We fit out server rooms and need a plain power strip that hangs upright at the back of a rack and takes up no equipment space.
It splits one room feed among the rack's equipment. It is our cheap line: no metering or network port, and price counts for more than features.

1. Volume: 20,000 a year.
2. Input: 200 to 240 V single phase, 32 A, from an IEC 60309 socket (2P+E, 6 h) up to 2.5 m from the strip's top end.
3. Outlets: 20 C13 and 4 C19 to IEC 60320.
4. A fault in one load may black out no more than half the outlets. Protection must suit a 16 A outlet, reset by hand, and not be switched off by a brushing arm or cord.
5. Room: 1,800 mm high, not counting the cord's bend; 65 mm wide; 60 mm deep along the outlets and 110 mm anywhere, hangers and controls included.
6. The rack has two keyholes 1,556 mm apart, one above the other: round ends 14 mm, slots 6.5 mm wide and 15 mm long, sheet up to 2 mm. One person must swap the strip without tools. Mass at most 6.5 kg with its cord.
7. Other racks use our angle brackets: at each end one M4 screw at the hanging point and one 25.4 mm nearer the middle.
8. Two of our cord trays must fit in front. Each has four M3 screws in a rectangle 30 by 466 mm, and together the trays must span every outlet.
9. A C13 plug must pull out with 10 to 50 N and a C19 plug with 15 to 60 N. That pull may bow the strip by 3 mm at most.
10. A 100 N pull on the cord must not reach any terminal.
11. Indoor use at up to 45 °C, full load day and night, no fan.
12. A 12 mm finger must touch nothing live. Earth resistance from the plug's pin to any outlet or exposed metal: 0.1 ohm at most.

## Design

The feed is 230 × 32 = 7,360 W, and every outlet sits on it. A single 32 A breaker would darken everything at once and would not protect a 16 A outlet. A fuse for each outlet means 24 holders. Two 16 A breakers meet the need on an overload with the fewest parts, so I make two banks, each with ten C13 and two C19.

**Where the breakers go**

A hydraulic-magnetic breaker with a flat rocker is 42 mm deep behind its mounting face, and its push-on terminals take another 20. If I sink it into the strip, the strip becomes 62 mm plus two sheets and the hangers, about 71 mm along its whole length, against 60 allowed. So the strip stays 43.9 mm deep and the breakers stand in a raised box, 45 mm high, near the cord end. Their terminals reach 18 mm back through an opening in the strip's face.

A guard covers the off half of each rocker, with a 5 × 1.6 mm slot for a small blade, so an arm can't switch a bank off. The breakers are single pole, which is cheap; the neutral stays connected when a bank is off. A 200 V feed between two phases has no neutral and needs two-pole breakers, so I must ask the buyer which it is.

**The housing**

The strip spans 1,556 mm between hangers, and a 60 N plug pull at the middle is its bending case. I take two nested steel channels of 1.21 mm sheet. Counting only the front channel's two sides, I = 2 × 1.21 × 43.9³ / 12 = 17,060 mm⁴, and the bow is 60 × 1,556³ / (48 × 210,000 × 17,060) = 1.3 mm.

A 2 mm aluminium extrusion would bow 2.4 mm by the same sum and pass. But it needs separate ends, each with its own earth joint, and all its windows cut afterwards. In steel both end walls fold from the front sheet and share its earth.

At 20,000 a year a turret punch and press brake suit parts 1.6 m long. They ask for one thickness, inside bends of 1.2 mm, and threads in small collars drawn from the sheet. The box is small enough for a progressive die. All three are DC01 steel, powder coated, with threads and earth points masked.

**Seventy-two contacts**

Twenty-four outlets have 72 contacts. Wiring them in chains takes 66 links and 132 crimped ends. Instead each contact's tail ends in an eye, and a straight copper wire runs through twelve eyes. Six such rails do all the work.

For this the eyes must line up in both kinds of outlet. I shape the tails so that the line, earth and neutral rails lie 7.5 mm left, 0.5 mm right and 7.5 mm right of the outlet's middle. The C19 neutral tail has to step 8 mm across the earth rail to get there. A rail of 2.4 mm has 4.5 mm², so 16 A gives 3.5 A/mm². It is 412 mm long: 405 across the outermost eyes, 6 in the feed's crimp and half a millimetre at each end. The eye holds the rail and the solder only conducts.

The contacts are tinned hard phosphor bronze, 0.61 mm, from a progressive die. Two leaves stand 1.0 mm apart, so a 2 mm blade bends each by 0.5. I estimate 13 N a leaf for C13 and 18 N for C19, still to be tested. Six leaves then press with 78 and 108 N; at a friction of 0.17 to 0.45 the plugs hold with 13 to 35 N and 18 to 49 N.

The C13 outlets come in twins, 24 mm apart, which cuts the windows from 24 to 14. They snap into the sheet; the C19s, with the larger plugs, are screwed. Bodies and backs are moulded in flame-retardant PA6-GF30, and each back shuts the contacts in before the outlet goes into the strip. The outlets sit 3.3 mm right of centre, which widens the lane on the left for the lower bank's three feeds. Each bank's outlets span 427 mm, inside a tray's 466.

**Cord, plug and hangers**

The cord is 3.05 m of 3 × 4 mm². Its two loaded cores lose 0.0175 × 6.1 / 4 × 32² = 27 W cold. In 45 °C air I expect them to reach about 77 °C, still to be tested, so the cord is the 90 °C grade. A bought bushing pinches it in the top wall.

The plug's pins are headed brass, and its shroud is moulded round them. A cap is welded on and filled with resin, which anchors the cord, and a PVC grip is moulded over that. The plug has no seals, so it stays indoors.

Two headed pegs hang the strip. M4 screws hold them to blind nuts, so no screw can reach the wiring. A second blind nut 25.4 mm inward serves the brackets.

Weight alone, 55 N, would not keep the strip on its keyholes: a 100 N upward pull on the cord lifts it off. So a catch sits 15 mm above the lower peg. It is an M4 × 50 thumbscrew that runs through the strip from the front into an open clinch nut in the rear channel. Its point stands 6.1 mm out of the back, in the keyhole's round end, and stops the strip after 5 of the 15 mm that would free it. At 3 mm from the nut, 100 N bends the screw's 3.1 mm core with about 100 N/mm², which plain steel bears easily. Nine turns by hand draw the point in. The screw crosses the channel 64 mm below the lowest contact, and its knob ends 37 mm below the tray screws. With brackets it is left out.

**Order of assembly**

Studs are clinched before the powder. Contacts go into the outlets at the bench, the backs snap on, and each outlet is tested. Feeds are crimped to the rails there too, since a crimping tool has no room in the channel.

The lower bank's outlets go in first, then its rails, pushed down through the eyes; then the upper bank. The C19s are screwed on, the eyes soldered, and the box with its breakers fitted. The cord passes the top wall, and its line and neutral splices are crimped outside the channel. Then come the bushing, the push-on terminals and the earth lugs, the cord's own earth first under a nut of its own. The rear channel, with nuts, pegs and insulating film fitted, closes the strip with five screws a side. The catch goes in last, from the front.

**Against the brief**

- Volume: the processes suit 20,000 a year. Price: not costed; parts and tooling need quotes.
- Input and reach: met where the feed has a neutral, with a standard 32 A plug and 3.05 m of cord.
- Outlets: met in number, 20 C13 and 4 C19; the type tests of IEC 60320 are still to be done.
- Half the outlets at most: met for an overload, with one 16 A breaker to each bank, reset by its rocker and guarded; to be tested for a dead short, which may trip the room's breaker too. Its trip curve, to be had from the buyer, must first be set against ours.
- Height: met, 1,628 mm over the cord bushing. Width: met, 55.6 mm.
- Depth: met, 52.4 mm along the outlets with flanges and pegs, 58.4 mm at the catch below them, and 99 mm at a tripped rocker.
- Keyholes: met; 13 mm heads pass the 14 mm round ends, and 6.3 mm necks, 3 mm long for the 2 mm sheet, drop into the 6.5 mm slots. Swap: to be tried by one person, who turns the catch back by hand before a 15 mm lift frees the strip.
- Mass: met, 5.58 kg with cord, of which the channels are about 3.4 kg.
- Brackets and trays: met; M4 nuts sit at both hanging points and 25.4 mm inward, and four M3 threads, 30 by 466 mm, surround each bank.
- Plug pull: to be tested; the estimates lie inside both ranges. Bow: met, 1.3 mm.
- Cord pull of 100 N: to be tested on the bushing and the plug.
- Full load at 45 °C: to be tested.
- Finger: met; the largest outlet slot is 2.9 × 7 mm at the face, and the contacts start 5.6 mm behind the face.
- Earth: to be tested on every strip. The copper takes 0.0175 × (3.05 + 1.1) / 4 = 18 milliohms to the lower bank, plus 2 for the rail, and the joints add to that.

There are three weak spots, and they stay open. The catch works only when it is turned in: until then weight alone holds the strip, and only a knob standing 6 mm proud shows it. A sprung pin that locks by itself must replace it, unless the buyer, still to be asked, prefers the thumbscrew. Friction alone holds the equipment plugs unless a tray is fitted, so the buyer must say whether every strip gets trays. And the upper bank's rails are awkward to thread: at the start their splices stand over the top wall, and the wire must be bowed to clear it; a trial build has to show that rails and eyes survive this.

design.py (build123d, millimetres) builds the pieces and their assembly, and ends with product, the parts list, where each made piece names the folder of its shop programs. Part 1 of 2:

FILE: design.py
"""Zero U basic rack PDU: 230 V, 32 A in; two banks of 16 A, each with ten C13 and two C19 outlets."""

from collections import namedtuple
from itertools import accumulate
from math import copysign, cos, radians, sin, tan

from build123d import *


# Pieces of the strip are drawn lying on their backs: x across, y along, z out of the front face.

# Housing
LENGTH, WIDTH, DEPTH = 1619.3, 55.6, 43.9
T, BEND_R = 1.21, 1.2  # 18 gauge sheet
GAP = 0.2  # between nested legs: two coats of powder take 0.12, and the legs spring shut under the screws
REAR_WIDTH, REAR_FLANGE = WIDTH - 2 * (T + GAP), 21
RELIEF = T + BEND_R + 0.6  # a bend's relief, from the outer face
END_DEPTH, END_NECK = DEPTH - T - 0.3, 47  # the end walls are folded from the front face, and so share its earth
END_WIDE = (3.7, DEPTH - REAR_FLANGE - 0.4)  # from and to what depth they fill the front channel
EAR_SPAN = REAR_WIDTH - 2 * (T + GAP)
EAR_LENGTH, EAR_DEPTH, EAR_R = 17.5, (24, 40), 2
END_TONGUE = EAR_SPAN - 2 * RELIEF  # closes the end between the rear channel's bends
SEAM_Z, END_SCREW = -31, 12.7
SEAM_Y = (443, 970, 1340)
END_Y = (END_SCREW, LENGTH - END_SCREW)
M3, M4, M3_CLEAR = 3, 4, 3.4
COLLAR = 1.1  # height of the tapped M3 collars
SINK_D, SINK_HOLE = 5.5, 3.7  # for undercut flat head screws
TRAY_HOLES = [(x, y) for y in (91, 557, 773, 1239) for x in (-15, 15)]
STUD_AT = (17, 1601.5)  # the earth stud; it clinches in a plain, sharp hole of its thread's size
REAR_STUD_AT, BOX_STUD_AT = (0, 1420), (32, 30)  # bonding studs: x, y in the rear channel; y, z in the box's right side
GRIP_HEAD = (24, 8.5)
GRIP_HOLE = (19.1, 16.8)  # diameter and flats, for a strain relief bushing on an 11 cord
GRIP_SHANK, GRIP_BARB, GRIP_PINCH = 12, 0.7, 2
GRIP_PANEL = 1.6  # the thickest panel, coat and all, that the bushing snaps behind

# Mounting pegs for the rack's keyholes
PEG_PITCH = 1556
PEG_Y = ((LENGTH - PEG_PITCH) / 2, (LENGTH + PEG_PITCH) / 2)
BRACKET_Y = (PEG_Y[0] + 25.4, PEG_Y[1] - 25.4)  # a rack bracket takes a peg's place, on its nut and this second one
PEG_HEAD, PEG_NECK, PEG_HIGH, PEG_NECK_HIGH, PEG_EDGE = 13, 6.3, 6.5, 3, 0.5  # the neck enters slots cut for 1/4 inch buttons
PEG_BORE, PEG_SINK = 4.3, 9  # for ISO 10642 M4
LOCK_Y, LOCK_BORE = PEG_Y[0] + 15, 5  # the catch: a thumbscrew whose point stands in the lower keyhole's round end
LOCK_LENGTH, LOCK_KNOB = 50, (14, 8)  # the knob's diameter, height
CLINCH_HOLE, CLINCH_THREAD = 5.41, 7.1  # a blind nut, so that no screw reaches the wiring
CLINCH_SHANK, CLINCH_BODY, CLINCH_BARREL = (5.5, 0.97), (8, 2.7), (5.2, 11.2)  # diameter, height; the shank over its knurl

# Breaker box and breakers
BOX_Y, BOX_WIDTH, BOX_LENGTH, BOX_HIGH, BOX_FOOT, TOE_R = 1521, 49, 100, 45, 16.5, 1
BOX_END = BOX_WIDTH - 2 * T - 0.4  # the end walls stand between the sides
BOX_TOP = [size - 2 * RELIEF for size in (BOX_WIDTH, BOX_LENGTH)]  # between the corners' bend reliefs
BOX_SCREWS = [(x, y) for y in (-58, 58) for x in (-14, 14)]
BOX_OPENING = (40, 80, 3)
BREAKER_Y, POLE, BREAKER_SCREW = -9, 19.05, 21.1
POLES = (POLE / 2, -POLE / 2)  # bank 1, bank 2
ROCKER_WINDOW = (38.4, 32)
CASE, TAB_Y, TAB = (19, 50.8, 42), 15, (0.8, 6.3, 9)  # 6.3 push-on tabs
BEZEL, PIVOT, TRIP = (18.8, 31.4, 2), -4, 12
ROCKER_WIDTH, ROCKER_ON, ROCKER_OFF = 16, 14.2, 13  # its two halves, from the pivot
GUARD_Y, GUARD_T, GUARD_SLOT, GUARD_SLOT_Y = -2.5, 1.2, (5, 1.6), -9

# Outlets
OUTLET_X = 3.3
TWIN_STEP, C19_STEP = 64, 62
BANK = list(accumulate((0, C19_STEP, C19_STEP, TWIN_STEP, C19_STEP, C19_STEP, TWIN_STEP)))  # twin, C19, twin, twin, C19, twin, twin
BANK_TOP, BANK_BOTTOM = 1189, 131  # bank 2 runs the other way
TWIN_Y = [y for i in (0, 2, 3, 5, 6) for y in (BANK_TOP - BANK[i], BANK_BOTTOM + BANK[i])]
C19_Y = [y for i in (1, 4) for y in (BANK_TOP - BANK[i], BANK_BOTTOM + BANK[i])]
DRAFT = 0.5
FACE, FLOOR, SEAT, CEILING = 2, -18, -20, -1.2  # levels in an outlet; the moats are 20 deep, as IEC 60320 asks for C19
GANGS = ((0, 12), (0, -12))
TWIN_FLANGE, TWIN_WINDOW = (34, 51, 1), (32.3, 48.9)
C13_BOSS = (23, 15.8, 4.7, 2)  # IEC 60320 C13: width, height, chamfer, radius
C13_MOAT, C13_CUP = (29.6, 22.2, 6.3, 4), (32, 24.6, 7, 5.2)
C13_BLADE, C13_PINS = 4, ((-7, 2, 0), (0, -2, 180), (7, 2, 180))  # line, earth, neutral: x, y, turn of the contact
C19_FLANGE, C19_WINDOW = (33, 54, 8), (30, 37.4, 4.7)
C19_SCREW = 46.5 / 2  # its collar keeps two thicknesses from the window
C19_BOSS = (20, 28, 2.5)  # IEC 60320 C19
C19_MOAT, C19_CUP = (26.6, 35, 3.5), (29.6, 37, 4.5)
C19_BLADE, C19_PINS = 6, ((-4, -6.5, 0), (4, 0, 0), (-4, 6.5, 180))
BLADE_T = 2
PRONG, PRONG_SLIT, PRONG_ROOT, BARB = 8, 1.2, -16, 0.8
CATCH, CATCH_RAMP = -1.5, 0.2  # the ramp still gets behind a thick sheet with a heavy coat
C13_CORES = ((-7, -1.6, 3, 4.8), (0, 2.9, 3, 6.6), (7, -1.6, 3, 4.8))  # x, y, width, height
C19_CORES = ((-4, -7, 3, 11), (-4, 7, 3, 11), (4, -0.5, 3, 11), (4.4, 9.6, 7.6, 5.4), (4.4, -10, 7.6, 4.6))
BACK_T, BACK_INSET, BACK_PLAY = 3, 0.3, 0.15
HOOK, HOOK_SLIT, HOOK_ROOT, HOOK_BARB = 6, 1.4, -10, 0.7  # two to an outlet, which hold its back
HOOK_PLAY = 0.2  # behind the back, so that the square barbs always drop in
HOOK_CATCH, HOOK_TIP = SEAT - BACK_T - HOOK_PLAY, SEAT - BACK_T - 2.5
TWIN_HOOKS = [(x, y + 1.5) for x, y in GANGS]
RIBS, RIB, RIB_HIGH = [(x, y) for x in (-3.5, 3.5) for _, y in GANGS], (1, 10), 1.2  # between a twin's poles, for creepage

# Contacts and rails
STRIP, STRIP_R, JOG_R = 0.61, 1.22, 1.9  # phosphor bronze, hard
# x: a leaf's root off the middle; fold: the web's height; reach: of the tail from the middle, away from the web; curl: 1 inward, -1 outward
Contact = namedtuple("Contact", "x leaf fold tail reach curl jog room")  # leaf, tail and room are widths, the last that of the chamber
C13 = Contact(2.1, 5, 7, 5, 2.5, 1, 0, 5.3)  # a leaf presses on the blade with 13 N
C19 = Contact(1.9, 6.5, 7.5, 8, 6, -1, 0, 5.1)  # with 18 N
C19_NEUTRAL = C19._replace(jog=8)  # its tail steps across, between the outlet and the earth rail
THROAT = 1  # between the leaves: a blade bends each by 0.5
KINK, THROAT_Z, LIP, FLARE = 1, 15, 1.4, 30  # a leaf turns in 1 above the web; the lips end 5.6 behind the face
JOG_Z, EYE = -4, 2.6
RAIL_D, RAIL_X, RAIL_Z = 2.4, (-7.5, 0.5, 7.5), -10  # 4.5 mm2 for 16 A
RAIL_LENGTH, RAIL_FOOT = 412, 0.5  # it stands so far out of the lowest eye
BANK_Y = (BANK_TOP - BANK[-1] / 2, BANK_BOTTOM + BANK[-1] / 2)
LINER = (47.6, 470, 0.5)  # it fills the rear channel between the bends

# Plug, drawn about its axis with the shroud's floor at z = 0
PLUG_AT = (-155, DEPTH / 2, 848)
SHROUD_D, SHROUD_BORE, SHROUD_LENGTH = 57.3, 51.4, 46
PIN_CIRCLE, PIN_ANGLES = 25, (240, 120, 0)  # line, neutral, earth
LIVE_PIN, EARTH_PIN = (6, 43), (8, 45)  # diameter, length
PIN_TIP, PIN_BOSS, PIN_TOP = 1.5, 8, 18
PIN_COLLAR, PIN_HEX = (2.5, 5.5), 1  # a hexagon, so much wider than the pin, locks it in the shroud's floor
CRIMP_D, CRIMP_BORE, CRIMP_LENGTH = 4.6, 3, 9  # a barrel for 4 mm2
RIM_D, RIM_HIGH, PLUG_FLOOR = 63, 7, 3
KEY, LUG = (5, 4.5, 11), (8, 5.5, 2.5)  # width, how far it stands out, height
DOME_D, DOME_R, SKIN, CAP_WALL = 62, 60, 3, 2
CAP_MOUTH, SHEATH_Z = 14, 40  # the resin is poured in beside the cord, and grips its sheath
BEAD_Z, BEAD_D, BEAD_FLATS, BEAD_HIGH = 11, 58.6, 56.4, 2.5  # keys the grip to the cap
WAIST_Z, COLLAR_Z, COLLAR_D, COLLAR_T, NECK_D, NECK_TOP = 52, 57, 35, 6, 19, 75
NECK_SLOTS, NECK_RIB = (63, 67, 71), 2.5
FIN, FIN_T = ((-10, 50), (-37, 54), (-37, 52), (-19, 39.5)), 4

# Cord and wiring
CORD_D, TIE_D = 11, 2.2
TIES = ((-154, 21, 1410), (-144.5, 21, 1278))
BUNDLE = ((5.5, -3.2), (0, 6.4), (-5.5, -3.2))  # three turns of cord in a tie
CORE_D, BOND_D = 4.2, 3.4  # 4 mm2 in the cord and to the banks, 2.5 mm2 to the bonding studs
STUD_LENGTH, BOND_STUD_LENGTH = 15, 10
WASHER_T, NUT_T, LUG_T, LUG_BARREL, LUG_REACH = 0.8, 3.2, 0.8, 5.6, 19
PUSH_ON, SPLICE_D, SPLICE_LENGTH = 20, 10, 20
SPLICE_X, SPLICE_Y, SPLICE_Z = (-10, 10), 1552, -32  # line and neutral
BUTT_D, BUTT_LENGTH, BUTT_GRIP = 6.4, 20, 6  # crimps a feed to its rail


def u_line(width, back, rim, thickness=T):
    """The middle line of a channel whose outer face lies at back, and whose legs end at rim."""
    x, z = (width - thickness) / 2, back + copysign(thickness / 2, rim - back)
    return [(-x, rim), (-x, z), (x, z), (x, rim)]


FRONT_LINE, REAR_LINE = u_line(WIDTH, 0, -DEPTH), u_line(REAR_WIDTH, 0, REAR_FLANGE)
EAR_LINE, SIDE_LINE = u_line(EAR_SPAN, 0, EAR_LENGTH), u_line(BOX_WIDTH, BOX_HIGH, 0)
END_LINE = [(RELIEF, -T / 2), (T / 2, -T / 2), (T / 2, -END_WIDE[0])]
HAT_LINE = [(-BOX_LENGTH / 2 - BOX_FOOT, T / 2), *u_line(BOX_LENGTH, BOX_HIGH, T / 2), (BOX_LENGTH / 2 + BOX_FOOT, T / 2)]

UP = (Align.CENTER, Align.CENTER, Align.MIN)
DOWN = (Align.CENTER, Align.CENTER, Align.MAX)


def folded(line, thickness=T, radius=BEND_R):
    """The section of a sheet that is folded along a middle line."""
    with BuildSketch() as section:
        with BuildLine():
            FilletPolyline(*line, radius=radius + thickness / 2) if len(line) > 2 else Line(*line)
        trace(line_width=thickness)
    return section.sketch


def drafted(outline, start, end):
    """A moulded prism that narrows from z = start to z = end."""
    with BuildPart() as prism:
        with BuildSketch():
            add(outline)
        extrude(amount=abs(end - start), taper=DRAFT)
        if end < start:
            mirror(about=Plane.XY, mode=Mode.REPLACE)
    return prism.part.moved(Pos(0, 0, start))


def rounded(width, height, radius=0):
    with BuildSketch() as outline:
        Rectangle(width, height)
        if radius:
            fillet(outline.vertices(), radius)
    return outline.sketch


def keyed(width, height, cut, radius):
    """The C13 outline: a rectangle with two corners cut off."""
    with BuildSketch() as outline:
        Rectangle(width, height)
        chamfer(outline.vertices().group_by(Axis.Y)[0], cut)
        fillet(outline.vertices().group_by(Axis.Y)[-1], radius)
        fillet(outline.vertices().filter_by_position(Axis.Y, -height, 0), radius / 2)
    return outline.sketch


def double_d(diameter, flats):
    with BuildSketch() as outline:
        Circle(diameter / 2)
        Rectangle(diameter, flats, mode=Mode.INTERSECT)
    return outline.sketch


def collars(places):
    """Tapped collars, drawn out of the face on which the places lie."""
    with Locations(*places):
        Cylinder((M3 + T) / 2, COLLAR, align=UP)
        Cylinder(M3 / 2, 2 * (T + COLLAR), mode=Mode.SUBTRACT)


def countersinks(places, depth=T):
    with Locations(*places):
        CounterSinkHole(SINK_HOLE / 2, SINK_D / 2, depth, 90)


def on_side(x, y, z, way):
    """A place on a side wall, whose normal points along +x or -x."""
    return Pos(x, y, z) * Rot(0, 90 * way, 0)


def inward(x, y):
    """A place on the inside of the front face."""
    return Pos(x, y, -T) * Rot(180, 0, 0)


C19_SCREWS = [(OUTLET_X, y + dy) for y in C19_Y for dy in (-C19_SCREW, C19_SCREW)]
FOOT_SCREWS = [(x, BOX_Y + y) for x, y in BOX_SCREWS]
SIDE_SCREWS = [on_side(s * WIDTH / 2, y, SEAM_Z, s) for y in SEAM_Y + END_Y for s in (-1, 1)]


def end_wall():
    """An end of the front channel, at y = 0: its fold, a plate between the sides, and two ears inside the rear channel."""
    with BuildPart() as wall:
        with BuildSketch(Plane.YZ):
            add(folded(END_LINE))
        extrude(amount=END_NECK / 2, both=True)
        with Locations((0, T / 2, -END_WIDE[0])):
            Box(REAR_WIDTH, T, END_WIDE[1] - END_WIDE[0], align=DOWN)
        with BuildSketch(Plane.XY.offset(-EAR_DEPTH[0])):
            add(folded(EAR_LINE))
        extrude(amount=EAR_DEPTH[0] - EAR_DEPTH[1])
        fillet(wall.edges().filter_by(Axis.X).group_by(Axis.Y)[-1], EAR_R)
        with Locations((0, T / 2, -END_WIDE[1])):
            Box(END_TONGUE, T, END_DEPTH - END_WIDE[1], align=DOWN)
        collars([on_side(s * (EAR_SPAN / 2 - T), END_SCREW, SEAM_Z, -s) for s in (-1, 1)])
    return wall.part


def make_front_channel():
    with BuildPart() as channel:
        with BuildSketch(Plane.XZ):
            add(folded(FRONT_LINE))
        extrude(amount=-LENGTH)
        with BuildSketch():
            with Locations(*[(OUTLET_X, y) for y in TWIN_Y]):
                Rectangle(*TWIN_WINDOW)
            with Locations(*[(OUTLET_X, y) for y in C19_Y]):
                RectangleRounded(*C19_WINDOW)
            with Locations((0, BOX_Y)):
                RectangleRounded(*BOX_OPENING)
            with Locations((0, LOCK_Y)):
                Circle(LOCK_BORE / 2)
            with Locations(STUD_AT):
                Circle(M4 / 2)
            with Locations((0, 0), (0, LENGTH)):  # bend reliefs
                Rectangle(WIDTH - 2 * (T + BEND_R), 2 * RELIEF)
        extrude(amount=-T, mode=Mode.SUBTRACT)
        with Locations((0, 0), Location((0, LENGTH), 180)):
            add(end_wall())
        with BuildSketch(Plane.XZ.offset(-LENGTH)):
            with Locations((0, -DEPTH / 2)):
                add(double_d(*GRIP_HOLE))
        extrude(amount=T, mode=Mode.SUBTRACT)
        collars([inward(x, y) for x, y in TRAY_HOLES + C19_SCREWS + FOOT_SCREWS])
        countersinks(SIDE_SCREWS)
    return channel.part


def make_rear_channel():
    z = DEPTH + SEAM_Z
    with BuildPart() as channel:
        with BuildSketch(Plane.XZ):
            add(folded(REAR_LINE))
        extrude(amount=-LENGTH)
        collars([on_side(s * (REAR_WIDTH / 2 - T), y, z, -s) for y in SEAM_Y for s in (-1, 1)])
        with Locations(*[(0, y, T) for y in PEG_Y + BRACKET_Y + (LOCK_Y,)]):
            Hole(CLINCH_HOLE / 2, T)
        with Locations((*REAR_STUD_AT, T)):
            Hole(M4 / 2, T)
        with Locations(*[on_side(0, y, z, 1) for y in END_Y]):
            Cylinder(M3_CLEAR / 2, WIDTH, mode=Mode.SUBTRACT)
    return channel.part


BREAKER_SCREWS = [(x, BREAKER_Y + dy) for x in POLES for dy in (-BREAKER_SCREW, BREAKER_SCREW)]


def make_breaker_box():
    with BuildPart() as box:
        with BuildSketch(Plane.XZ):
            add(folded(SIDE_LINE))
        extrude(amount=BOX_LENGTH / 2, both=True)
        with BuildSketch(Plane.XY.offset(BOX_HIGH)):
            Rectangle(BOX_WIDTH, BOX_LENGTH)
            Rectangle(BOX_WIDTH, BOX_TOP[1], mode=Mode.SUBTRACT)
        extrude(amount=-T - BEND_R, mode=Mode.SUBTRACT)
        with BuildSketch(Plane.YZ):
            add(folded(HAT_LINE))
        extrude(amount=BOX_END / 2, both=True)
        with BuildSketch(Plane.XY.offset(BOX_HIGH)):  # corner reliefs
            Rectangle(BOX_WIDTH, BOX_LENGTH)
            Rectangle(BOX_WIDTH, BOX_TOP[1], mode=Mode.SUBTRACT)
            Rectangle(BOX_TOP[0], BOX_LENGTH, mode=Mode.SUBTRACT)
            with Locations((0, BREAKER_Y)):
                Rectangle(*ROCKER_WINDOW)
            with Locations(*BREAKER_SCREWS):
                Circle(M3_CLEAR / 2)
        extrude(amount=-T - BEND_R, mode=Mode.SUBTRACT)
        toes = box.edges().filter_by(Axis.Z).group_by(Axis.Y)
        fillet(toes[0] + toes[-1], TOE_R)
        countersinks([(x, y, T) for x, y in BOX_SCREWS])
        with Locations(on_side(BOX_WIDTH / 2, *BOX_STUD_AT, 1)):
            Hole(M4 / 2, T)
    return box.part


def chambers(pins, c, cores):
    """The hollows behind a boss: one for each contact, with a pocket whose roof stops web and tail, and cores that keep the walls even."""
    web, places = c.leaf / 2 + STRIP_R + STRIP, [Location((x, y), turn) for x, y, turn in pins]
    with BuildSketch() as rooms:
        with Locations(*places):
            Rectangle(c.room, c.leaf + 0.7)
        for x, y, width, height in cores:
            with Locations((x, y)):
                Rectangle(width, height)
    with BuildPart() as hollows:
        add(drafted(rooms.sketch, SEAT, CEILING))
        with Locations(*[place * Pos(0, (web - c.reach) / 2) for place in places]):
            add(drafted(rounded(c.room, web + c.reach + 0.7), SEAT, SEAT + c.fold + 0.1))
    return hollows.part


def blade_slots(pins, blade):
    """The openings in a boss's face, each with a lead-in."""
    with BuildPart() as slots:
        with BuildSketch(Plane.XY.offset(CEILING)):
            with Locations(*[(x, y) for x, y, _ in pins]):
                Rectangle(BLADE_T + 0.3, blade + 0.4)
        extrude(amount=FACE - CEILING, taper=-5)
    return slots.part


def hook_face(moat, z):
    """How far a moat's side, and the hook that carries it on, lies from the middle at that level."""
    return moat[0] / 2 - (FACE - z) * tan(radians(DRAFT))


def hooks(cup, moat, places):
    """At each place, both sides of a cup run on as hooks: a slit each side frees them, and a window in the floor lets the mould form their barbs."""
    outer = lambda z: (cup[0] / 2 + z * tan(radians(DRAFT)), z)
    inner = lambda z, step=0: (hook_face(moat, z) - step, z)
    arm = [outer(SEAT), outer(HOOK_TIP), inner(HOOK_TIP, -0.4), inner(HOOK_CATCH - 0.5, HOOK_BARB), inner(HOOK_CATCH, HOOK_BARB), inner(HOOK_CATCH), inner(SEAT)]
    window = [inner(SEAT), inner(SEAT, 2 * HOOK_BARB), inner(FLOOR, 2 * HOOK_BARB), inner(FLOOR)]
    for x, y in places:
        for outline, mode in ((arm, Mode.ADD), (window, Mode.SUBTRACT)):
            with BuildSketch(Plane.XZ.offset(-y)) as section:
                Polygon(*outline, align=None)
                mirror(about=Plane.YZ)
            extrude(section.sketch, amount=(HOOK + HOOK_SLIT) / 2, both=True, mode=mode)
        with Locations((x, y)), GridLocations(moat[0], HOOK + HOOK_SLIT, 2, 2):
            add(drafted(rounded(4, HOOK_SLIT), HOOK_TIP, HOOK_ROOT), mode=Mode.SUBTRACT)


def make_twin_outlet():
    wall = GANGS[0][1] + C13_CUP[1] / 2
    with BuildPart() as body:
        add(drafted(rounded(*TWIN_FLANGE), 0, FACE))
        with Locations(*GANGS):
            add(drafted(keyed(*C13_CUP), 0, SEAT))
        with BuildSketch(Plane.YZ) as barbs:
            Polygon((wall - 0.6, CATCH), (wall - 0.6, -8), (wall + BARB, CATCH - 0.8), (wall + BARB, CATCH - CATCH_RAMP), (wall, CATCH), align=None)
            mirror(about=Plane.YZ)
        extrude(amount=PRONG / 2, both=True)
        for way in (1, -1):  # a slit round each prong
            with BuildSketch(Plane.XZ.offset(way * wall)):
                Rectangle(PRONG + 2 * PRONG_SLIT, -PRONG_ROOT, align=(Align.CENTER, Align.MAX))
                with Locations((0, CATCH)):
                    Rectangle(PRONG, -PRONG_ROOT, align=(Align.CENTER, Align.MAX), mode=Mode.SUBTRACT)
            extrude(amount=2, both=True, mode=Mode.SUBTRACT)
        with Locations(*GANGS):
            add(drafted(keyed(*C13_MOAT), FACE, FLOOR), mode=Mode.SUBTRACT)
            add(drafted(keyed(*C13_BOSS), FLOOR, FACE))
            add(chambers(C13_PINS, C13, C13_CORES), mode=Mode.SUBTRACT)
            add(blade_slots(C13_PINS, C13_BLADE), mode=Mode.SUBTRACT)
        with Locations(*RIBS):
            add(drafted(rounded(*RIB), SEAT, SEAT - RIB_HIGH))
        hooks(C13_CUP, C13_MOAT, TWIN_HOOKS)
    return body.part


def make_c19_outlet():
    with BuildPart() as body:
        add(drafted(rounded(*C19_FLANGE), 0, FACE))
        add(drafted(rounded(*C19_CUP), 0, SEAT))
        add(drafted(rounded(*C19_MOAT), FACE, FLOOR), mode=Mode.SUBTRACT)
        add(drafted(rounded(*C19_BOSS), FLOOR, FACE))
        add(chambers(C19_PINS, C19, C19_CORES), mode=Mode.SUBTRACT)
        add(blade_slots(C19_PINS, C19_BLADE), mode=Mode.SUBTRACT)
        with Locations((0, -C19_SCREW, FACE), (0, C19_SCREW, FACE)):
            CounterSinkHole(M3_CLEAR / 2, SINK_D / 2, FACE, 90)
        hooks(C19_CUP, C19_MOAT, [(0, 0)])
    return body.part


def eye_x(c):
    return -c.x - c.jog + c.curl * (EYE + STRIP) / 2


def tail_way(c):
    """The opening in a back that lets a contact's tail and eye through; the web and the other leaf stand on its rim."""
    left, right = eye_x(c) - EYE / 2 - STRIP, max(eye_x(c) + EYE / 2 + STRIP, STRIP / 2 - c.x)
    return Pos((left + right) / 2, c.tail / 2 - c.reach) * rounded(right - left + 2 * BACK_PLAY, c.tail + 2 * BACK_PLAY)

def make_back(cup, moat, gangs, hook_places, pins, kinds):
    """A plate that snaps behind an outlet and shuts its contacts in. It passes the panel's window; its inner face is z = 0."""
    with BuildPart() as back:
        add(drafted(rounded(cup[0] - 2 * BACK_INSET, cup[1] + gangs[0][1] - gangs[-1][1] - 2 * BACK_INSET, cup[-1]), 0, -BACK_T))
        with BuildSketch():
            with Locations(*hook_places):
                Rectangle(cup[0], HOOK + 2 * BACK_PLAY)
                Rectangle(2 * hook_face(moat, HOOK_CATCH) - BACK_PLAY, 2 * HOOK, mode=Mode.SUBTRACT)
            for (x, y, turn), c in zip(pins, kinds):
                with Locations(*[Pos(gang) * Location((x, y), turn) for gang in gangs]):
                    add(tail_way(c))
        extrude(amount=-BACK_T, mode=Mode.SUBTRACT)
    return back.part

def make_twin_back():
    with BuildPart() as back:
        add(make_back(C13_CUP, C13_MOAT, GANGS, TWIN_HOOKS, C13_PINS, [C13] * 3))
        with Locations(*RIBS):
            Box(RIB[0] + 2 * BACK_PLAY, RIB[1] + 2 * BACK_PLAY, RIB_HIGH + 0.1, align=DOWN, mode=Mode.SUBTRACT)
        with Locations(*[(x + C13.x + 0.8, y + C13_PINS[1][1]) for x, y in GANGS]):  # the earth's opening runs into a groove
            Box(1.2, C13.tail + 2 * BACK_PLAY, BACK_T, align=DOWN, mode=Mode.SUBTRACT)
    return back.part


def make_c19_back():
    return make_back(C19_CUP, C19_MOAT, [(0, 0)], [(0, 0)], C19_PINS, (C19, C19, C19_NEUTRAL))


def contact_lines(c):
    """Middle lines of a contact: down its tail to the eye, up one leaf, and round the web from the edge of one leaf to that of the other."""
    step = [(-c.x, JOG_Z), (-c.x - c.jog, JOG_Z)] if c.jog else []
    throat = (0.07 - (THROAT + STRIP) / 2, THROAT_Z)  # the bend's radius takes 0.07 off this corner
    lip = (throat[0] - LIP * sin(radians(FLARE)), throat[1] + LIP * cos(radians(FLARE)))
    edge, web = -c.leaf / 2, c.leaf / 2 + STRIP_R + STRIP / 2
    return [(-c.x, c.fold), *step, (-c.x - c.jog, RAIL_Z)], [(-c.x, 0), (-c.x, c.fold + KINK), throat, lip], [(-c.x, edge), (-c.x, web), (c.x, web), (c.x, edge)]


def make_contact(c):
    """Two leaves joined by a folded web, whose foot is z = 0. One leaf runs on as a tail, curled three quarters round the rail."""
    tail, leaf, web = contact_lines(c)
    with BuildPart() as contact:
        with BuildSketch(Plane.XZ):
            add(folded(leaf, STRIP, STRIP_R))
            mirror(about=Plane.YZ)
        extrude(amount=c.leaf / 2, both=True)
        with BuildSketch():
            add(folded(web, STRIP, STRIP_R))
            Rectangle(c.room, c.leaf, mode=Mode.SUBTRACT)
        extrude(amount=c.fold)
        with BuildSketch(Plane.XZ.offset(c.reach)):
            with Locations((eye_x(c), RAIL_Z)):
                Circle(EYE / 2 + STRIP)
                Circle(EYE / 2, mode=Mode.SUBTRACT)
                Rectangle(EYE, EYE, align=(Align.MAX if c.curl > 0 else Align.MIN, Align.MIN), mode=Mode.SUBTRACT)
            add(folded(tail, STRIP, JOG_R))
        extrude(amount=-c.tail)
    return contact.part


def make_c13_contact():
    return make_contact(C13)


def make_c19_contact():
    return make_contact(C19)


def make_c19_neutral_contact():
    return make_contact(C19_NEUTRAL)


def make_rail():
    with BuildPart() as rail:
        Cylinder(RAIL_D / 2, RAIL_LENGTH, rotation=(-90, 0, 0), align=UP)
    return rail.part


def make_liner():
    with BuildPart() as liner:
        Box(*LINER, align=UP)
    return liner.part


def make_peg():
    with BuildPart() as peg:
        Cylinder(PEG_NECK / 2, PEG_NECK_HIGH, align=UP)
        with BuildSketch(Plane.XY.offset(PEG_NECK_HIGH)):
            Circle(PEG_HEAD / 2)
        extrude(amount=PEG_HIGH - PEG_NECK_HIGH)
        chamfer(peg.edges().filter_by(GeomType.CIRCLE).group_by(SortBy.RADIUS)[-1], PEG_EDGE)
        with Locations((0, 0, PEG_HIGH)):
            CounterSinkHole(PEG_BORE / 2, PEG_SINK / 2, PEG_HIGH, 90)
    return peg.part


PIN_PLACES = [Rot(0, 0, angle) * Pos(PIN_CIRCLE / 2, 0) for angle in PIN_ANGLES]
PINS = (LIVE_PIN, LIVE_PIN, EARTH_PIN)


def pin_profile(diameter, length):
    """Half a pin's section without its collar: tip, shank and crimp barrel."""
    r, barrel, bore, shoulder = diameter / 2, CRIMP_D / 2, CRIMP_BORE / 2, PIN_TOP - CRIMP_LENGTH
    return [(0, -length), (r, -length), (r, shoulder), (barrel, shoulder), (barrel, PIN_TOP), (bore, PIN_TOP), (bore, shoulder), (0, shoulder)]


def make_pin(diameter, length):
    low, high = PIN_COLLAR
    with BuildPart() as pin:
        with BuildSketch(Plane.XZ) as profile:
            Polygon(*pin_profile(diameter, length), align=None)
            fillet(profile.vertices().group_by(Axis.Y)[0].sort_by(Axis.X)[-1], PIN_TIP)
        revolve(axis=Axis.Z)
        with BuildSketch(Plane.XY.offset(low)):
            RegularPolygon((diameter + PIN_HEX) / 2, 6, major_radius=False)
        extrude(amount=high - low)
    return pin.part


def make_live_pin():
    return make_pin(*LIVE_PIN)


def make_earth_pin():
    return make_pin(*EARTH_PIN)


def make_plug_shroud():
    lean, seat = SHROUD_LENGTH * tan(radians(DRAFT)), DOME_D / 2 - SKIN
    outer, inner = SHROUD_D / 2, SHROUD_BORE / 2
    with BuildPart() as shroud:
        with BuildSketch(Plane.XZ) as section:
            Polygon((0, 0), (inner, 0), (inner + lean, -SHROUD_LENGTH), (outer - lean, -SHROUD_LENGTH), (outer, 0), (RIM_D / 2, 0),
                    (RIM_D / 2 - 0.2, RIM_HIGH), (seat + 0.1, RIM_HIGH), (seat, PLUG_FLOOR), (0, PLUG_FLOOR), align=None)
            fillet(section.vertices().filter_by(lambda v: abs(v.X - inner) < 0.01), 1)
            chamfer(section.vertices().group_by(Axis.Y)[0], 0.5)
        revolve(axis=Axis.Z)
        with Locations((outer - 1.5, 0, -SHROUD_LENGTH)):
            Box(KEY[1] + 1.5, KEY[0], KEY[2], align=(Align.MIN, Align.CENTER, Align.MIN))
        with Locations((RIM_D / 2 - 1, 0, 0)):
            Box(LUG[1] + 1, LUG[0], LUG[2], align=(Align.MIN, Align.CENTER, Align.MIN))
        for place, (diameter, length) in zip(PIN_PLACES, PINS):
            with Locations(place):
                Cone(diameter / 2 + 2.8, diameter / 2 + 2.6, PIN_BOSS, align=UP)
                add(make_pin(diameter, length), mode=Mode.SUBTRACT)
    return shroud.part


def dome(inset, bottom):
    """Half the section of the plug's dome, so far under its skin."""
    with BuildSketch() as section:
        with Locations((DOME_D / 2 - DOME_R, RIM_HIGH)):
            Circle(DOME_R - inset)
        with Locations((0, bottom)):
            Rectangle(DOME_D, WAIST_Z - bottom - inset * 0.8, align=Align.MIN, mode=Mode.INTERSECT)
    return section.sketch


def potted_cap():
    """The cap full of resin: a skirt that stands in the shroud's rim, a bead with four flats against pull and twist, and the dome."""
    seat = DOME_D / 2 - SKIN
    with BuildPart() as cap:
        with BuildSketch(Plane.XZ):
            add(dome(SKIN, BEAD_Z))
            Polygon((0, PLUG_FLOOR), (seat - 0.15, PLUG_FLOOR), (seat, BEAD_Z), (0, BEAD_Z), align=None)
        revolve(axis=Axis.Z)
        with BuildSketch(Plane.XY.offset(BEAD_Z)):
            Circle(BEAD_D / 2)
            Rectangle(BEAD_FLATS, BEAD_FLATS, mode=Mode.INTERSECT)
        extrude(amount=BEAD_HIGH, taper=2)
    return cap.part


def cap_room():
    with BuildPart() as room:
        with BuildSketch(Plane.XZ):
            add(dome(SKIN + CAP_WALL, RIM_HIGH))
            with Locations((0, PLUG_FLOOR)):
                Rectangle(DOME_D / 2 - SKIN - CAP_WALL, RIM_HIGH - PLUG_FLOOR, align=Align.MIN)
            with Locations((0, RIM_HIGH)):
                Rectangle(CAP_MOUTH / 2, dome(SKIN, RIM_HIGH).bounding_box().size.Y, align=Align.MIN)
        revolve(axis=Axis.Z)
    return room.part


def make_plug_cap():
    """Holds the potting, and passes the hand's pull to the shroud."""
    with BuildPart() as cap:
        add(potted_cap())
        add(cap_room(), mode=Mode.SUBTRACT)
    return cap.part


def make_plug_potting():
    """Fills the cap: it anchors cord and crimps, and bears the pressure under which the grip is moulded."""
    with BuildPart() as resin:
        add(cap_room())
        add(make_plug_shroud(), mode=Mode.SUBTRACT)
        for place, pin in zip(PIN_PLACES, PINS):
            add(place * make_pin(*pin), mode=Mode.SUBTRACT)
        with Locations((0, 0, SHEATH_Z)):
            Cylinder(CORD_D / 2, NECK_TOP, align=UP, mode=Mode.SUBTRACT)
    return resin.part


def make_plug_grip():
    with BuildPart() as grip:
        with BuildSketch(Plane.XZ) as section:
            add(dome(0, RIM_HIGH))
            with Locations((0, WAIST_Z)):
                Rectangle(NECK_D / 2, NECK_TOP - WAIST_Z, align=Align.MIN)
            fillet(section.vertices().group_by(Axis.Y)[-1].sort_by(Axis.X)[-1], 2)
            with Locations((0, COLLAR_Z)):
                Ellipse(COLLAR_D / 2, COLLAR_T / 2)
            split(bisect_by=Plane.YZ)
        revolve(axis=Axis.Z)
        with BuildSketch(Plane.XZ):
            Polygon(*FIN, align=None)
        extrude(amount=FIN_T / 2, both=True)
        with BuildPart(mode=Mode.SUBTRACT):  # flexing slots between four ribs
            with BuildSketch(Plane.XZ):
                with Locations(*[(NECK_D / 2, z) for z in NECK_SLOTS]):
                    Trapezoid(2.2, 4, 82, rotation=90)
            revolve(axis=Axis.Z)
            with PolarLocations(0, 2, angular_range=180):
                Box(2 * NECK_D, NECK_RIB, NECK_TOP, align=UP, mode=Mode.SUBTRACT)
        add(potted_cap(), mode=Mode.SUBTRACT)
        Hole(CORD_D / 2)
    return grip.part


# Bought parts


def make_breaker():
    """The case, with its mounting face at z = 0; a slotted guard covers the OFF half of the rocker."""
    with BuildPart() as case:
        Box(*CASE, align=DOWN)
        Box(*BEZEL, align=UP)
        with Locations((0, 0, PIVOT)):
            Box(ROCKER_WIDTH + 0.4, 2 * ROCKER_ON + 1, BEZEL[2] - PIVOT - GUARD_T, align=UP, mode=Mode.SUBTRACT)
            Cylinder(1.55, ROCKER_WIDTH + 2, rotation=(0, 90, 0), mode=Mode.SUBTRACT)
        with BuildSketch(Plane.XY.offset(BEZEL[2])):
            with Locations((0, GUARD_Y)):
                Rectangle(ROCKER_WIDTH + 0.4, ROCKER_ON + 0.5 - GUARD_Y, align=(Align.CENTER, Align.MIN))
            with Locations((0, GUARD_SLOT_Y)):
                Rectangle(*GUARD_SLOT)
        extrude(amount=-BEZEL[2], mode=Mode.SUBTRACT)
        with Locations((0, -BREAKER_SCREW), (0, BREAKER_SCREW)):
            Hole(M3 / 2, 6.5)
        with Locations((0, -TAB_Y, -CASE[2]), (0, TAB_Y, -CASE[2])):
            Box(*TAB, align=DOWN)
    return case.part


def make_rocker():
    """On, about its pivot."""
    top = BEZEL[2] - PIVOT
    step, low = GUARD_Y + 1.5, top - GUARD_T - 0.4
    with BuildPart() as rocker:
        with BuildSketch(Plane.YZ):
            Polygon((0, 0), (ROCKER_ON, 0), (ROCKER_ON, top), (step, top), (step, low), (-ROCKER_OFF, low),
                    (-ROCKER_OFF, ROCKER_OFF * tan(radians(TRIP))), align=None)
        extrude(amount=ROCKER_WIDTH / 2, both=True)
        Cylinder(1.5, ROCKER_WIDTH + 1.8, rotation=(0, 90, 0))
    return rocker.part


def make_screw(profile, top, socket=None):
    """A screw from its half section, with a cross recess or a hexagon socket."""
    with BuildPart() as screw:
        with BuildSketch(Plane.XZ):
            Polygon(*profile, align=None)
        revolve(axis=Axis.Z)
        with BuildSketch(Plane.XY.offset(top)):
            if socket:
                RegularPolygon(socket / 2, 6, major_radius=False)
            else:
                Rectangle(2.8, 0.7)
                Rectangle(0.7, 2.8)
        extrude(amount=-1, mode=Mode.SUBTRACT)
    return screw.part


def make_ring(outside, bore, high, sides=0):
    """A washer, or with six sides a nut."""
    with BuildPart() as ring:
        with BuildSketch():
            RegularPolygon(outside / 2, sides, major_radius=False) if sides else Circle(outside / 2)
            if bore:
                Circle(bore / 2, mode=Mode.SUBTRACT)
        extrude(amount=high)
    return ring.part


def make_peg_nut():
    """It bears on the sheet at z = 0."""
    with BuildPart() as nut:
        Cylinder(CLINCH_SHANK[0] / 2, CLINCH_SHANK[1], align=DOWN)
        for diameter, high in (CLINCH_BODY, CLINCH_BARREL):
            Cylinder(diameter / 2, high, align=UP)
        with Locations((0, 0, -CLINCH_SHANK[1])):
            Cylinder(M4 / 2, CLINCH_THREAD, align=UP, mode=Mode.SUBTRACT)
    return nut.part


def make_catch_nut():
    """As the peg nut, but open, so that the catch's point runs through."""
    with BuildPart() as nut:
        Cylinder(CLINCH_SHANK[0] / 2, CLINCH_SHANK[1], align=DOWN)
        Cylinder(CLINCH_BODY[0] / 2, CLINCH_BODY[1], align=UP)
        Hole(M4 / 2)
    return nut.part


def make_cord_grip():
    """A strain relief bushing, shut: the panel's hole holds its jaw in, whose tooth pinches the cord."""
    neck, catch = GRIP_HOLE[0] / 2 - 0.1, -GRIP_PANEL
    with BuildPart() as grip:
        with BuildSketch(Plane.XZ):
            Polygon((0, 0), (neck, 0), (neck, catch), (neck + GRIP_BARB, catch), (neck - 1, -GRIP_SHANK), (0, -GRIP_SHANK), align=None)
        revolve(axis=Axis.Z)
        Box(GRIP_HEAD[0], GRIP_HOLE[1] - 0.2, GRIP_SHANK, align=DOWN, mode=Mode.INTERSECT)
        Box(2, GRIP_HEAD[0], GRIP_SHANK, align=DOWN, mode=Mode.SUBTRACT)
        Cylinder(GRIP_HEAD[0] / 2, GRIP_HEAD[1], align=UP)
        fillet(grip.edges().sort_by(Axis.Z)[-1], 3)
        Hole(CORD_D / 2)
        with Locations((CORD_D / 2, 0, -GRIP_SHANK / 3)):
            Cylinder(GRIP_PINCH, CORD_D - 2, rotation=(90, 0, 0))
    return grip.part


def make_butt_splice():
    """As crimped, with its sleeve; the rail ends at z = 0."""
    with BuildPart() as splice:
        with Locations((0, 0, -BUTT_GRIP)):
            Cylinder(BUTT_D / 2, BUTT_LENGTH, align=UP)
        Cylinder(RAIL_D / 2, BUTT_GRIP, align=DOWN, mode=Mode.SUBTRACT)
    return splice.part


def make_ring_lug():
    with BuildPart() as lug:
        with BuildSketch():
            Circle(4)
            Rectangle(11, 4.4, align=(Align.MIN, Align.CENTER))
            Circle(2.15, mode=Mode.SUBTRACT)
        extrude(amount=LUG_T)
        with BuildSketch(Plane.YZ.offset(LUG_REACH)):
            with Locations((0, LUG_BARREL / 2)):
                Circle(LUG_BARREL / 2)
        extrude(amount=-10)
    return lug.part


def make_push_on():
    with BuildPart() as terminal:
        Box(4.5, 9.5, 11, align=DOWN)
        with Locations((0, 0, -PUSH_ON)):
            Cylinder(3, PUSH_ON - 11, align=UP)
        Box(TAB[0] - 0.04, *TAB[1:], align=DOWN, mode=Mode.SUBTRACT)  # its rolled lips grip the tab
    return terminal.part


# Places


def at(x, y, z=0):
    """From the lying frame to the upright product."""
    return Plane.XZ.location * Pos(x, y, z)


def wire(diameter, colour, *points):
    """A wire in the housing through points (x, y, z, direction) of the lying frame."""
    return {"d": diameter, "finish": colour + " plastic", "through": [["housing", [x, -z, y], [u, -w, v]] for x, y, z, (u, v, w) in points]}


def tied(tie, turn):
    return (TIES[tie][0] + BUNDLE[turn][0], TIES[tie][1] + BUNDLE[turn][1], TIES[tie][2])


if __name__ == "__main__":
    twin, twin_back, c13_contact = make_twin_outlet(), make_twin_back(), make_c13_contact()
    c19, c19_back, c19_contact, c19_neutral = make_c19_outlet(), make_c19_back(), make_c19_contact(), make_c19_neutral_contact()
    rail, liner, peg, peg_nut, live_pin = make_rail(), make_liner(), make_peg(), make_peg_nut(), make_live_pin()
    breaker, rocker, lug, push_on = make_breaker(), make_rocker(), make_ring_lug(), make_push_on()
    flat_screw = make_screw([(0, 0), (0, -6), (1.2, -6), (1.5, -5.7), (1.5, -1.1), (SINK_D / 2 - 1.1, -1.1), (SINK_D / 2, 0)], 0)
    pan_screw = make_screw([(0, 2.4), (0, -6), (1.2, -6), (1.5, -5.7), (1.5, 0), (2.8, 0), (2.8, 1.1), (2.4, 1.9), (1.6, 2.4)], 2.4)
    peg_screw = make_screw([(0, 0), (0, -12), (1.6, -12), (2, -11.6), (2, -2.48), (4.48, 0)], 0, socket=2.5)
    knob_r, knob_high = LOCK_KNOB[0] / 2, LOCK_KNOB[1]
    catch_screw = make_screw([(0, knob_high), (0, -LOCK_LENGTH), (1.6, -LOCK_LENGTH), (2, 0.4 - LOCK_LENGTH), (2, 0), (knob_r, 0), (knob_r, knob_high)],
                             knob_high, socket=3)
    nut, washer, splice = make_ring(7, M4, NUT_T, 6), make_ring(8, 4.3, WASHER_T), make_ring(SPLICE_D, 0, SPLICE_LENGTH)
    bond_stud, butt_splice = make_ring(M4, 0, BOND_STUD_LENGTH), make_butt_splice()

    twins, c19s = [at(OUTLET_X, y) for y in TWIN_Y], [at(OUTLET_X, y) for y in C19_Y]
    seat = lambda x, y, turn: Location((x, y, SEAT), turn)
    rail_foot = lambda bank, k: BANK_Y[bank] - BANK[-1] / 2 + GANGS[1][1] + C13_PINS[k][1] - C13.tail / 2 - RAIL_FOOT
    on_rail = lambda bank, k, y=0: (OUTLET_X + RAIL_X[k], rail_foot(bank, k) + y, SEAT + RAIL_Z)
    rails = lambda k: [at(*on_rail(bank, k)) * rail for bank in (0, 1)]
    breakers = [at(x, BOX_Y + BREAKER_Y, BOX_HIGH - T) for x in POLES]
    pegs = [at(0, y, -DEPTH) * Rot(180, 0, 0) for y in PEG_Y]
    # Each stud's place is the inside of its sheet, with x the way that its lug points
    stud = lambda high, turn=0: at(*STUD_AT, -T - high) * Rot(0, 0, turn) * Rot(180, 0, 0)
    bonds = [at(BOX_WIDTH / 2 - T, BOX_Y + BOX_STUD_AT[0], BOX_STUD_AT[1]) * Rot(0, -90, 180), at(*REAR_STUD_AT, T - DEPTH) * Rot(0, 0, 90)]
    stack = list(accumulate((WASHER_T, LUG_T, NUT_T, LUG_T, LUG_T, LUG_T, WASHER_T)))  # the cord's earth goes on first, under a nut of its own
    lugs = [stud(stack[0], 180), stud(stack[2], -90), stud(stack[3], -125), stud(stack[4], -160), *[place * Pos(0, 0, stack[0]) for place in bonds]]
    cord_grip, plug = Pos(0, DEPTH / 2, LENGTH), Pos(PLUG_AT)

    assembly = Compound(children=[
        at(0, 0) * make_front_channel(),  # Front channel-1
        at(0, 0, -DEPTH) * make_rear_channel(),  # Rear channel-1
        at(0, BOX_Y) * make_breaker_box(),  # Breaker box-1
        *[place * breaker for place in breakers],  # Breaker
        *[place * Pos(0, 0, PIVOT) * rocker for place in breakers],  # Rocker
        *[at(x, BOX_Y + y, BOX_HIGH) * pan_screw for x, y in BREAKER_SCREWS],  # Breaker screw
        *[place * Pos(0, y, -CASE[2]) * push_on for place in breakers for y in (TAB_Y, -TAB_Y)],  # Push-on terminal
        *[place * twin for place in twins],  # Twin outlet
        *[place * Pos(0, 0, SEAT) * twin_back for place in twins],  # Twin back
        *[place * Pos(gang) * seat(*pin) * c13_contact for place in twins for gang in GANGS for pin in C13_PINS],  # C13 contact
        *[place * c19 for place in c19s],  # C19 outlet
        *[place * Pos(0, 0, SEAT) * c19_back for place in c19s],  # C19 back
        *[place * seat(*pin) * c19_contact for place in c19s for pin in C19_PINS[:2]],  # C19 contact
        *[place * seat(*C19_PINS[2]) * c19_neutral for place in c19s],  # C19 neutral contact
        *rails(0),  # Line rail
        *rails(1),  # Earth rail
        *rails(2),  # Neutral rail
        *[at(*on_rail(bank, k, RAIL_LENGTH)) * Rot(-90, 0, 0) * butt_splice for k in range(3) for bank in (0, 1)],  # Feed splice
        *[at(0, y, T - DEPTH) * liner for y in BANK_Y],  # Liner
        *[at(x, y, FACE) * flat_screw for x, y in C19_SCREWS],  # Outlet screw
        *[at(x, y, T) * flat_screw for x, y in FOOT_SCREWS],  # Box screw
        *[at(0, 0) * place * flat_screw for place in SIDE_SCREWS],  # Side screw
        *[at(0, y, T - DEPTH) * peg_nut for y in PEG_Y],  # Peg nut
        *[at(0, y, T - DEPTH) * peg_nut for y in BRACKET_Y],  # Bracket nut
        *[place * peg for place in pegs],  # Peg
        *[place * Pos(0, 0, PEG_HIGH) * peg_screw for place in pegs],  # Peg screw
        at(0, LOCK_Y, T - DEPTH) * make_catch_nut(),  # Catch nut-1
        at(0, LOCK_Y) * catch_screw,  # Catch screw-1
        stud(-T) * make_ring(M4, 0, STUD_LENGTH),  # Earth stud-1
        *[place * Pos(0, 0, -T) * bond_stud for place in bonds],  # Bonding stud
        *[place * washer for place in (stud(0), stud(stack[5]), *bonds)],  # Toothed washer
        *[place * lug for place in lugs],  # Earth lug
        *[place * nut for place in (stud(stack[1]), stud(stack[6]), *[bond * Pos(0, 0, stack[1]) for bond in bonds])],  # Earth nut
        *[at(x, SPLICE_Y, SPLICE_Z) * Rot(-90, 0, 0) * splice for x in SPLICE_X],  # Splice
        cord_grip * make_cord_grip(),  # Cord grip-1
        plug * make_plug_shroud(),  # Plug shroud-1
        *[plug * place * live_pin for place in PIN_PLACES[:2]],  # Live pin
        plug * PIN_PLACES[2] * make_earth_pin(),  # Earth pin-1
        plug * make_plug_cap(),  # Plug cap-1
        plug * make_plug_potting(),  # Plug potting-1
        plug * make_plug_grip(),  # Plug grip-1
    ])

    # The cord, 90 C PVC (H05V2V2-F), 3 x 4 mm2: out of the top, round three loops, down to the plug; 2.9 m of its 3.05
    px, py, pz = PLUG_AT
    sheath_top, sheath_end = LENGTH - GRIP_SHANK - 4, pz + SHEATH_Z

    coil = [
        (0, py, sheath_top), (0, py, LENGTH), (-1, py, 1628), (-13, 22, 1647), (-38, 22, 1666), (-70, 22, 1672), (-106, 22, 1663), (-137, 22, 1631),
        (-150, 22, 1588), (-153, 23, 1531), (-150, 21, 1451), tied(0, 0), (-140, 18, 1342), tied(1, 0), (-144, 17, 1231), (-155, 14, 1185),
        (-176, 4, 1109), (-192, -6, 1039), (-212, -6, 973), (-225, 22, 946), (-224, 50, 972), (-202, 48, 1043), (-178, 34, 1138), (-161, 22, 1208),
        tied(1, 2), (-151, 17, 1330), tied(0, 2), (-162, 15, 1450), (-153, 10, 1499), (-131, 8, 1528), (-104, 8, 1537), (-73, 8, 1522),
        (-58, 8, 1475), (-65, 8, 1433), (-88, 10, 1376), (-111, 14, 1312), (-127, 36, 1283), (-138, 56, 1302), (-145, 42, 1348), tied(0, 1),
        (-156, 32, 1458), (-144, 36, 1512), (-117, 36, 1544), (-88, 32, 1552), (-53, 26, 1536), (-36, 22, 1492), (-48, 22, 1446), (-83, 24, 1396),
        (-112, 26, 1354), (-134, 28, 1313), tied(1, 1), (-153, 31, 1185), (-160, 28, 1091), (-156, 24, 1008), (px, py, pz + NECK_TOP), (px, py, sheath_end),
    ]
    headings = [(Vector(b) - Vector(a)).normalized() for a, b in zip(coil[:1] + coil, coil[1:] + coil[-1:])]
    cables = [{"d": CORD_D, "finish": "#3c3c3a plastic", "through": [["plug" if p[:2] == (px, py) else "housing", p, list(h)] for p, h in zip(coil, headings)]}]

    # Two packing ties, each wound twice round the coil
    for x, y, z in TIES:
        turns = [(BUNDLE[k // 2 % 3], radians(120 * ((k + 1) // 2) - 90), z + TIE_D * (k - 6) / 6) for k in range(13)]
        reach = (CORD_D + TIE_D) / 2
        cables.append({"d": TIE_D, "finish": "white plastic", "through": [
            ["housing", [x + u + reach * cos(a), y + v + reach * sin(a), h], [-sin(a), cos(a), 0]] for (u, v), a, h in turns]})

    # Cores in the plug, and the wiring of the housing: crimped at every end
    colours = ("brown", "blue", "green")
    for place, colour in zip(PIN_PLACES, colours):
        x, y, _ = place.position
        cables.append({"d": CORE_D, "finish": colour + " plastic", "through": [
            ["plug", [px + x / 5, py + y / 5, sheath_end], [0, 0, -1]], ["plug", [px + x, py + y, pz + PIN_TOP], [0, 0, -1]]]})
    down, out, back = (0, -1, 0), (0, 0, 1), (0, 0, -1)
    tab_z, tab_y = BOX_HIGH - T - CASE[2] - PUSH_ON, BOX_Y + BREAKER_Y
    feed = lambda bank, k: [(*on_rail(bank, k, RAIL_LENGTH + BUTT_LENGTH - BUTT_GRIP + lead), down) for lead in (50, 0)]
    past_bank = lambda z: [(-21, BANK_Y[0] + y, z, down) for y in (380, -260)]  # clear of the tray screws and the rear channel's legs

    def from_lug(k, way=1):
        mouth = at(0, 0).inverse() * lugs[k] * Pos(LUG_REACH, 0, LUG_BARREL / 2)
        return (*mouth.position, tuple(way * Plane(mouth).x_dir))

    cables += [
        wire(CORE_D, "brown", (-2.5, sheath_top, -23.5, down), (SPLICE_X[0], SPLICE_Y + SPLICE_LENGTH, SPLICE_Z, down)),
        wire(CORE_D, "blue", (2.5, sheath_top, -23.5, down), (SPLICE_X[1], SPLICE_Y + SPLICE_LENGTH, SPLICE_Z, down)),
        wire(CORE_D, "green", (0, sheath_top, -19, down), (-9, 1587, -19, (-1, 0, 0)), (-19, 1595, -10, (0, 1, 0.7)), from_lug(0, -1)),
        *[wire(CORE_D, "brown", (SPLICE_X[0] + x / 4, SPLICE_Y, SPLICE_Z, down), (x, tab_y + TAB_Y, tab_z, out)) for x in POLES],
        wire(CORE_D, "brown", (POLES[0], tab_y - TAB_Y, tab_z, back), (4, 1474, -28, down), (-4, 1440, -26, down), *feed(0, 0)),
        wire(CORE_D, "brown", (POLES[1], tab_y - TAB_Y, tab_z, back), (-12, 1478, -26, down), *past_bank(-13), *feed(1, 0)),
        wire(CORE_D, "blue", (SPLICE_X[1] + 2.2, SPLICE_Y, SPLICE_Z, down), (17, 1500, -35, down), (14, 1400, -32, down), *feed(0, 2)),
        wire(CORE_D, "blue", (SPLICE_X[1] - 2.2, SPLICE_Y, SPLICE_Z, down), (8, 1525, -38, down), (-12, 1460, -35, down), *past_bank(-18), *feed(1, 2)),
        wire(CORE_D, "green", from_lug(1), (19, 1540, -12, down), (19, 1470, -14, down), *feed(0, 1)),
        wire(CORE_D, "green", from_lug(2), (0, 1560, -11, down), (0, 1470, -10, down), *past_bank(-8), *feed(1, 1)),
        # one lug takes both bonding leads: to the box, and with slack for closing to the rear channel
        wire(BOND_D, "green", from_lug(3), (-9, 1578, -8, down), (-3, 1555, -2, (0.7, -0.3, 0.6)), (12, 1553, 3, (1, 0, 0)), from_lug(4, -1)),
        wire(BOND_D, "green", from_lug(3), (-20, 1570, -14, down), (-20, 1520, -34, down), (-8, 1500, -40, down), (1, 1470, -40, down), from_lug(5, -1)),
    ]

    # Assembly: directions in the upright product
    FRONT, REAR = [0, -1, 0], [0, 1, 0]
    copies = lambda name, count: [f"{name}-{i + 1}" for i in range(count)]
    put = lambda names, way, travel: {"put": names, "from": way, "travel": travel}
    rail_names = ("Line rail", "Earth rail", "Neutral rail")
    outlets = copies("Twin outlet", len(TWIN_Y)) + copies("C19 outlet", len(C19_Y))
    contacts = [copies("C13 contact", 6 * i + 6)[-6:] for i in range(len(TWIN_Y))]
    contacts += [copies("C19 contact", 2 * i + 2)[-2:] + [f"C19 neutral contact-{i + 1}"] for i in range(len(C19_Y))]
    eyes = {f"{rail_names[pole]}-{bank + 1}": [name for names in contacts[bank::2] for name in names[pole::3]] for pole in range(3) for bank in (0, 1)}
    backs, feed_splices = [name.replace("outlet", "back") for name in outlets], copies("Feed splice", len(eyes))
    threaded = [[0, 0, RAIL_LENGTH - BUTT_LENGTH], [0, DEPTH / 2, 0]]  # started in the top eye, bowed until its splice clears the end wall, and pushed home
    bond = lambda n, way: [put([f"{name}-{k}"], way, 12) for name, k in (("Toothed washer", n + 2), ("Earth lug", n + 4), ("Earth nut", n + 2))]
    pin_names, side_screws = ["Live pin-1", "Live pin-2", "Earth pin-1"], copies("Side screw", len(SIDE_SCREWS))
    plug_names = ["Plug shroud-1", *pin_names, "Plug cap-1", "Plug potting-1", "Plug grip-1"]

    steel = lambda folder: {"folder": folder, "material": "steel DC01", "finish": "#565756 paint"}
    nylon = lambda folder, colour="#5c5c5c": {"folder": folder, "material": "PA6-GF30 V0", "finish": colour + " plastic"}
    tinned = lambda folder, material="phosphor bronze": {"folder": folder, "material": material, "finish": "tin"}
    thread = lambda male, d, pitch, a, b: {"male": male, "d": d, "pitch": pitch, "from": a, "to": b}
    black_screw = {"bought": "undercut flat head screw M3x6 for sheet, cross recess, black zinc", "material": "steel", "finish": "blackened steel", "grams": 0.4,
                   "threads": [thread(True, M3, 0.5, [0, 0, -1.1], [0, 0, -6])]}
    blind_nut = {"bought": "self-clinching knurled blind nut M4", "material": "steel", "finish": "zinc steel", "grams": 1.8,
                 "threads": [thread(False, M4, 0.7, [0, 0, -CLINCH_SHANK[1]], [0, 0, CLINCH_THREAD - CLINCH_SHANK[1]])]}
    breaker_unit = {"bought": "hydraulic-magnetic circuit breaker, 1 pole, 250 V 16 A, guarded flat rocker switch", "material": "PBT-GF30 V0", "finish": "#484848 plastic"}

    product = {
        "name": "Zero U basic rack PDU, 230 V 32 A, 20 C13 and 4 C19",
        "yearly": 20000,
        "pieces": {
            "Front channel": steel("front_channel"),
            "Rear channel": steel("rear_channel"),
            "Breaker box": steel("breaker_box"),
            "Twin outlet": nylon("twin_outlet"),
            "Twin back": nylon("twin_back"),
            "C19 outlet": nylon("c19_outlet"),
            "C19 back": nylon("c19_back"),
            "C13 contact": tinned("c13_contact"),
            "C19 contact": tinned("c19_contact"),
            "C19 neutral contact": tinned("c19_neutral_contact"),
            **{name: {**tinned("rail", "copper"), "flexible": True} for name in rail_names},  # long, thin wire
            "Liner": {"folder": "liner", "material": "PC V0", "finish": "white plastic"},
            "Peg": {"folder": "peg", "material": "cold-heading steel C10C", "finish": "zinc steel"},
            "Plug shroud": nylon("plug_shroud", "#3f93c4"),
            "Plug cap": nylon("plug_cap"),
            "Plug grip": {"folder": "plug_grip", "material": "PVC", "finish": "#454545 plastic"},
            "Live pin": {"folder": "live_pin", "material": "brass C260", "finish": "nickel"},
            "Earth pin": {"folder": "earth_pin", "material": "brass C260", "finish": "nickel"},
            "Breaker": {**breaker_unit, "grams": 62, "threads": [thread(False, M3, 0.5, [0, y, 0], [0, y, -6.5]) for y in (-BREAKER_SCREW, BREAKER_SCREW)]},
            "Rocker": {**breaker_unit, "grams": 3},
            "Breaker screw": {"bought": "ISO7045 M3x6"},
            "Outlet screw": black_screw,
            "Box screw": black_screw,
            "Side screw": black_screw,
            "Peg screw": {"bought": "ISO10642 M4x12"},
            "Peg nut": blind_nut,
            "Bracket nut": blind_nut,
            "Catch nut": {"bought": "self-clinching nut M4", "material": "steel", "finish": "zinc steel", "grams": 0.9,
                          "threads": [thread(False, M4, 0.7, [0, 0, -CLINCH_SHANK[1]], [0, 0, CLINCH_BODY[1]])]},
            "Catch screw": {"bought": "thumbscrew M4x50: socket cap screw with a pressed-on knurled knob", "material": "steel", "finish": "blackened steel",
                            "grams": 7, "threads": [thread(True, M4, 0.7, [0, 0, 20 - LOCK_LENGTH], [0, 0, -LOCK_LENGTH])]},
            # studs are clinched before the powder, which covers their flush heads only; the heads lie in the sheet and aren't drawn
            "Earth stud": {"bought": f"STUD M4x{STUD_LENGTH}", "finish": "#565756 paint"},
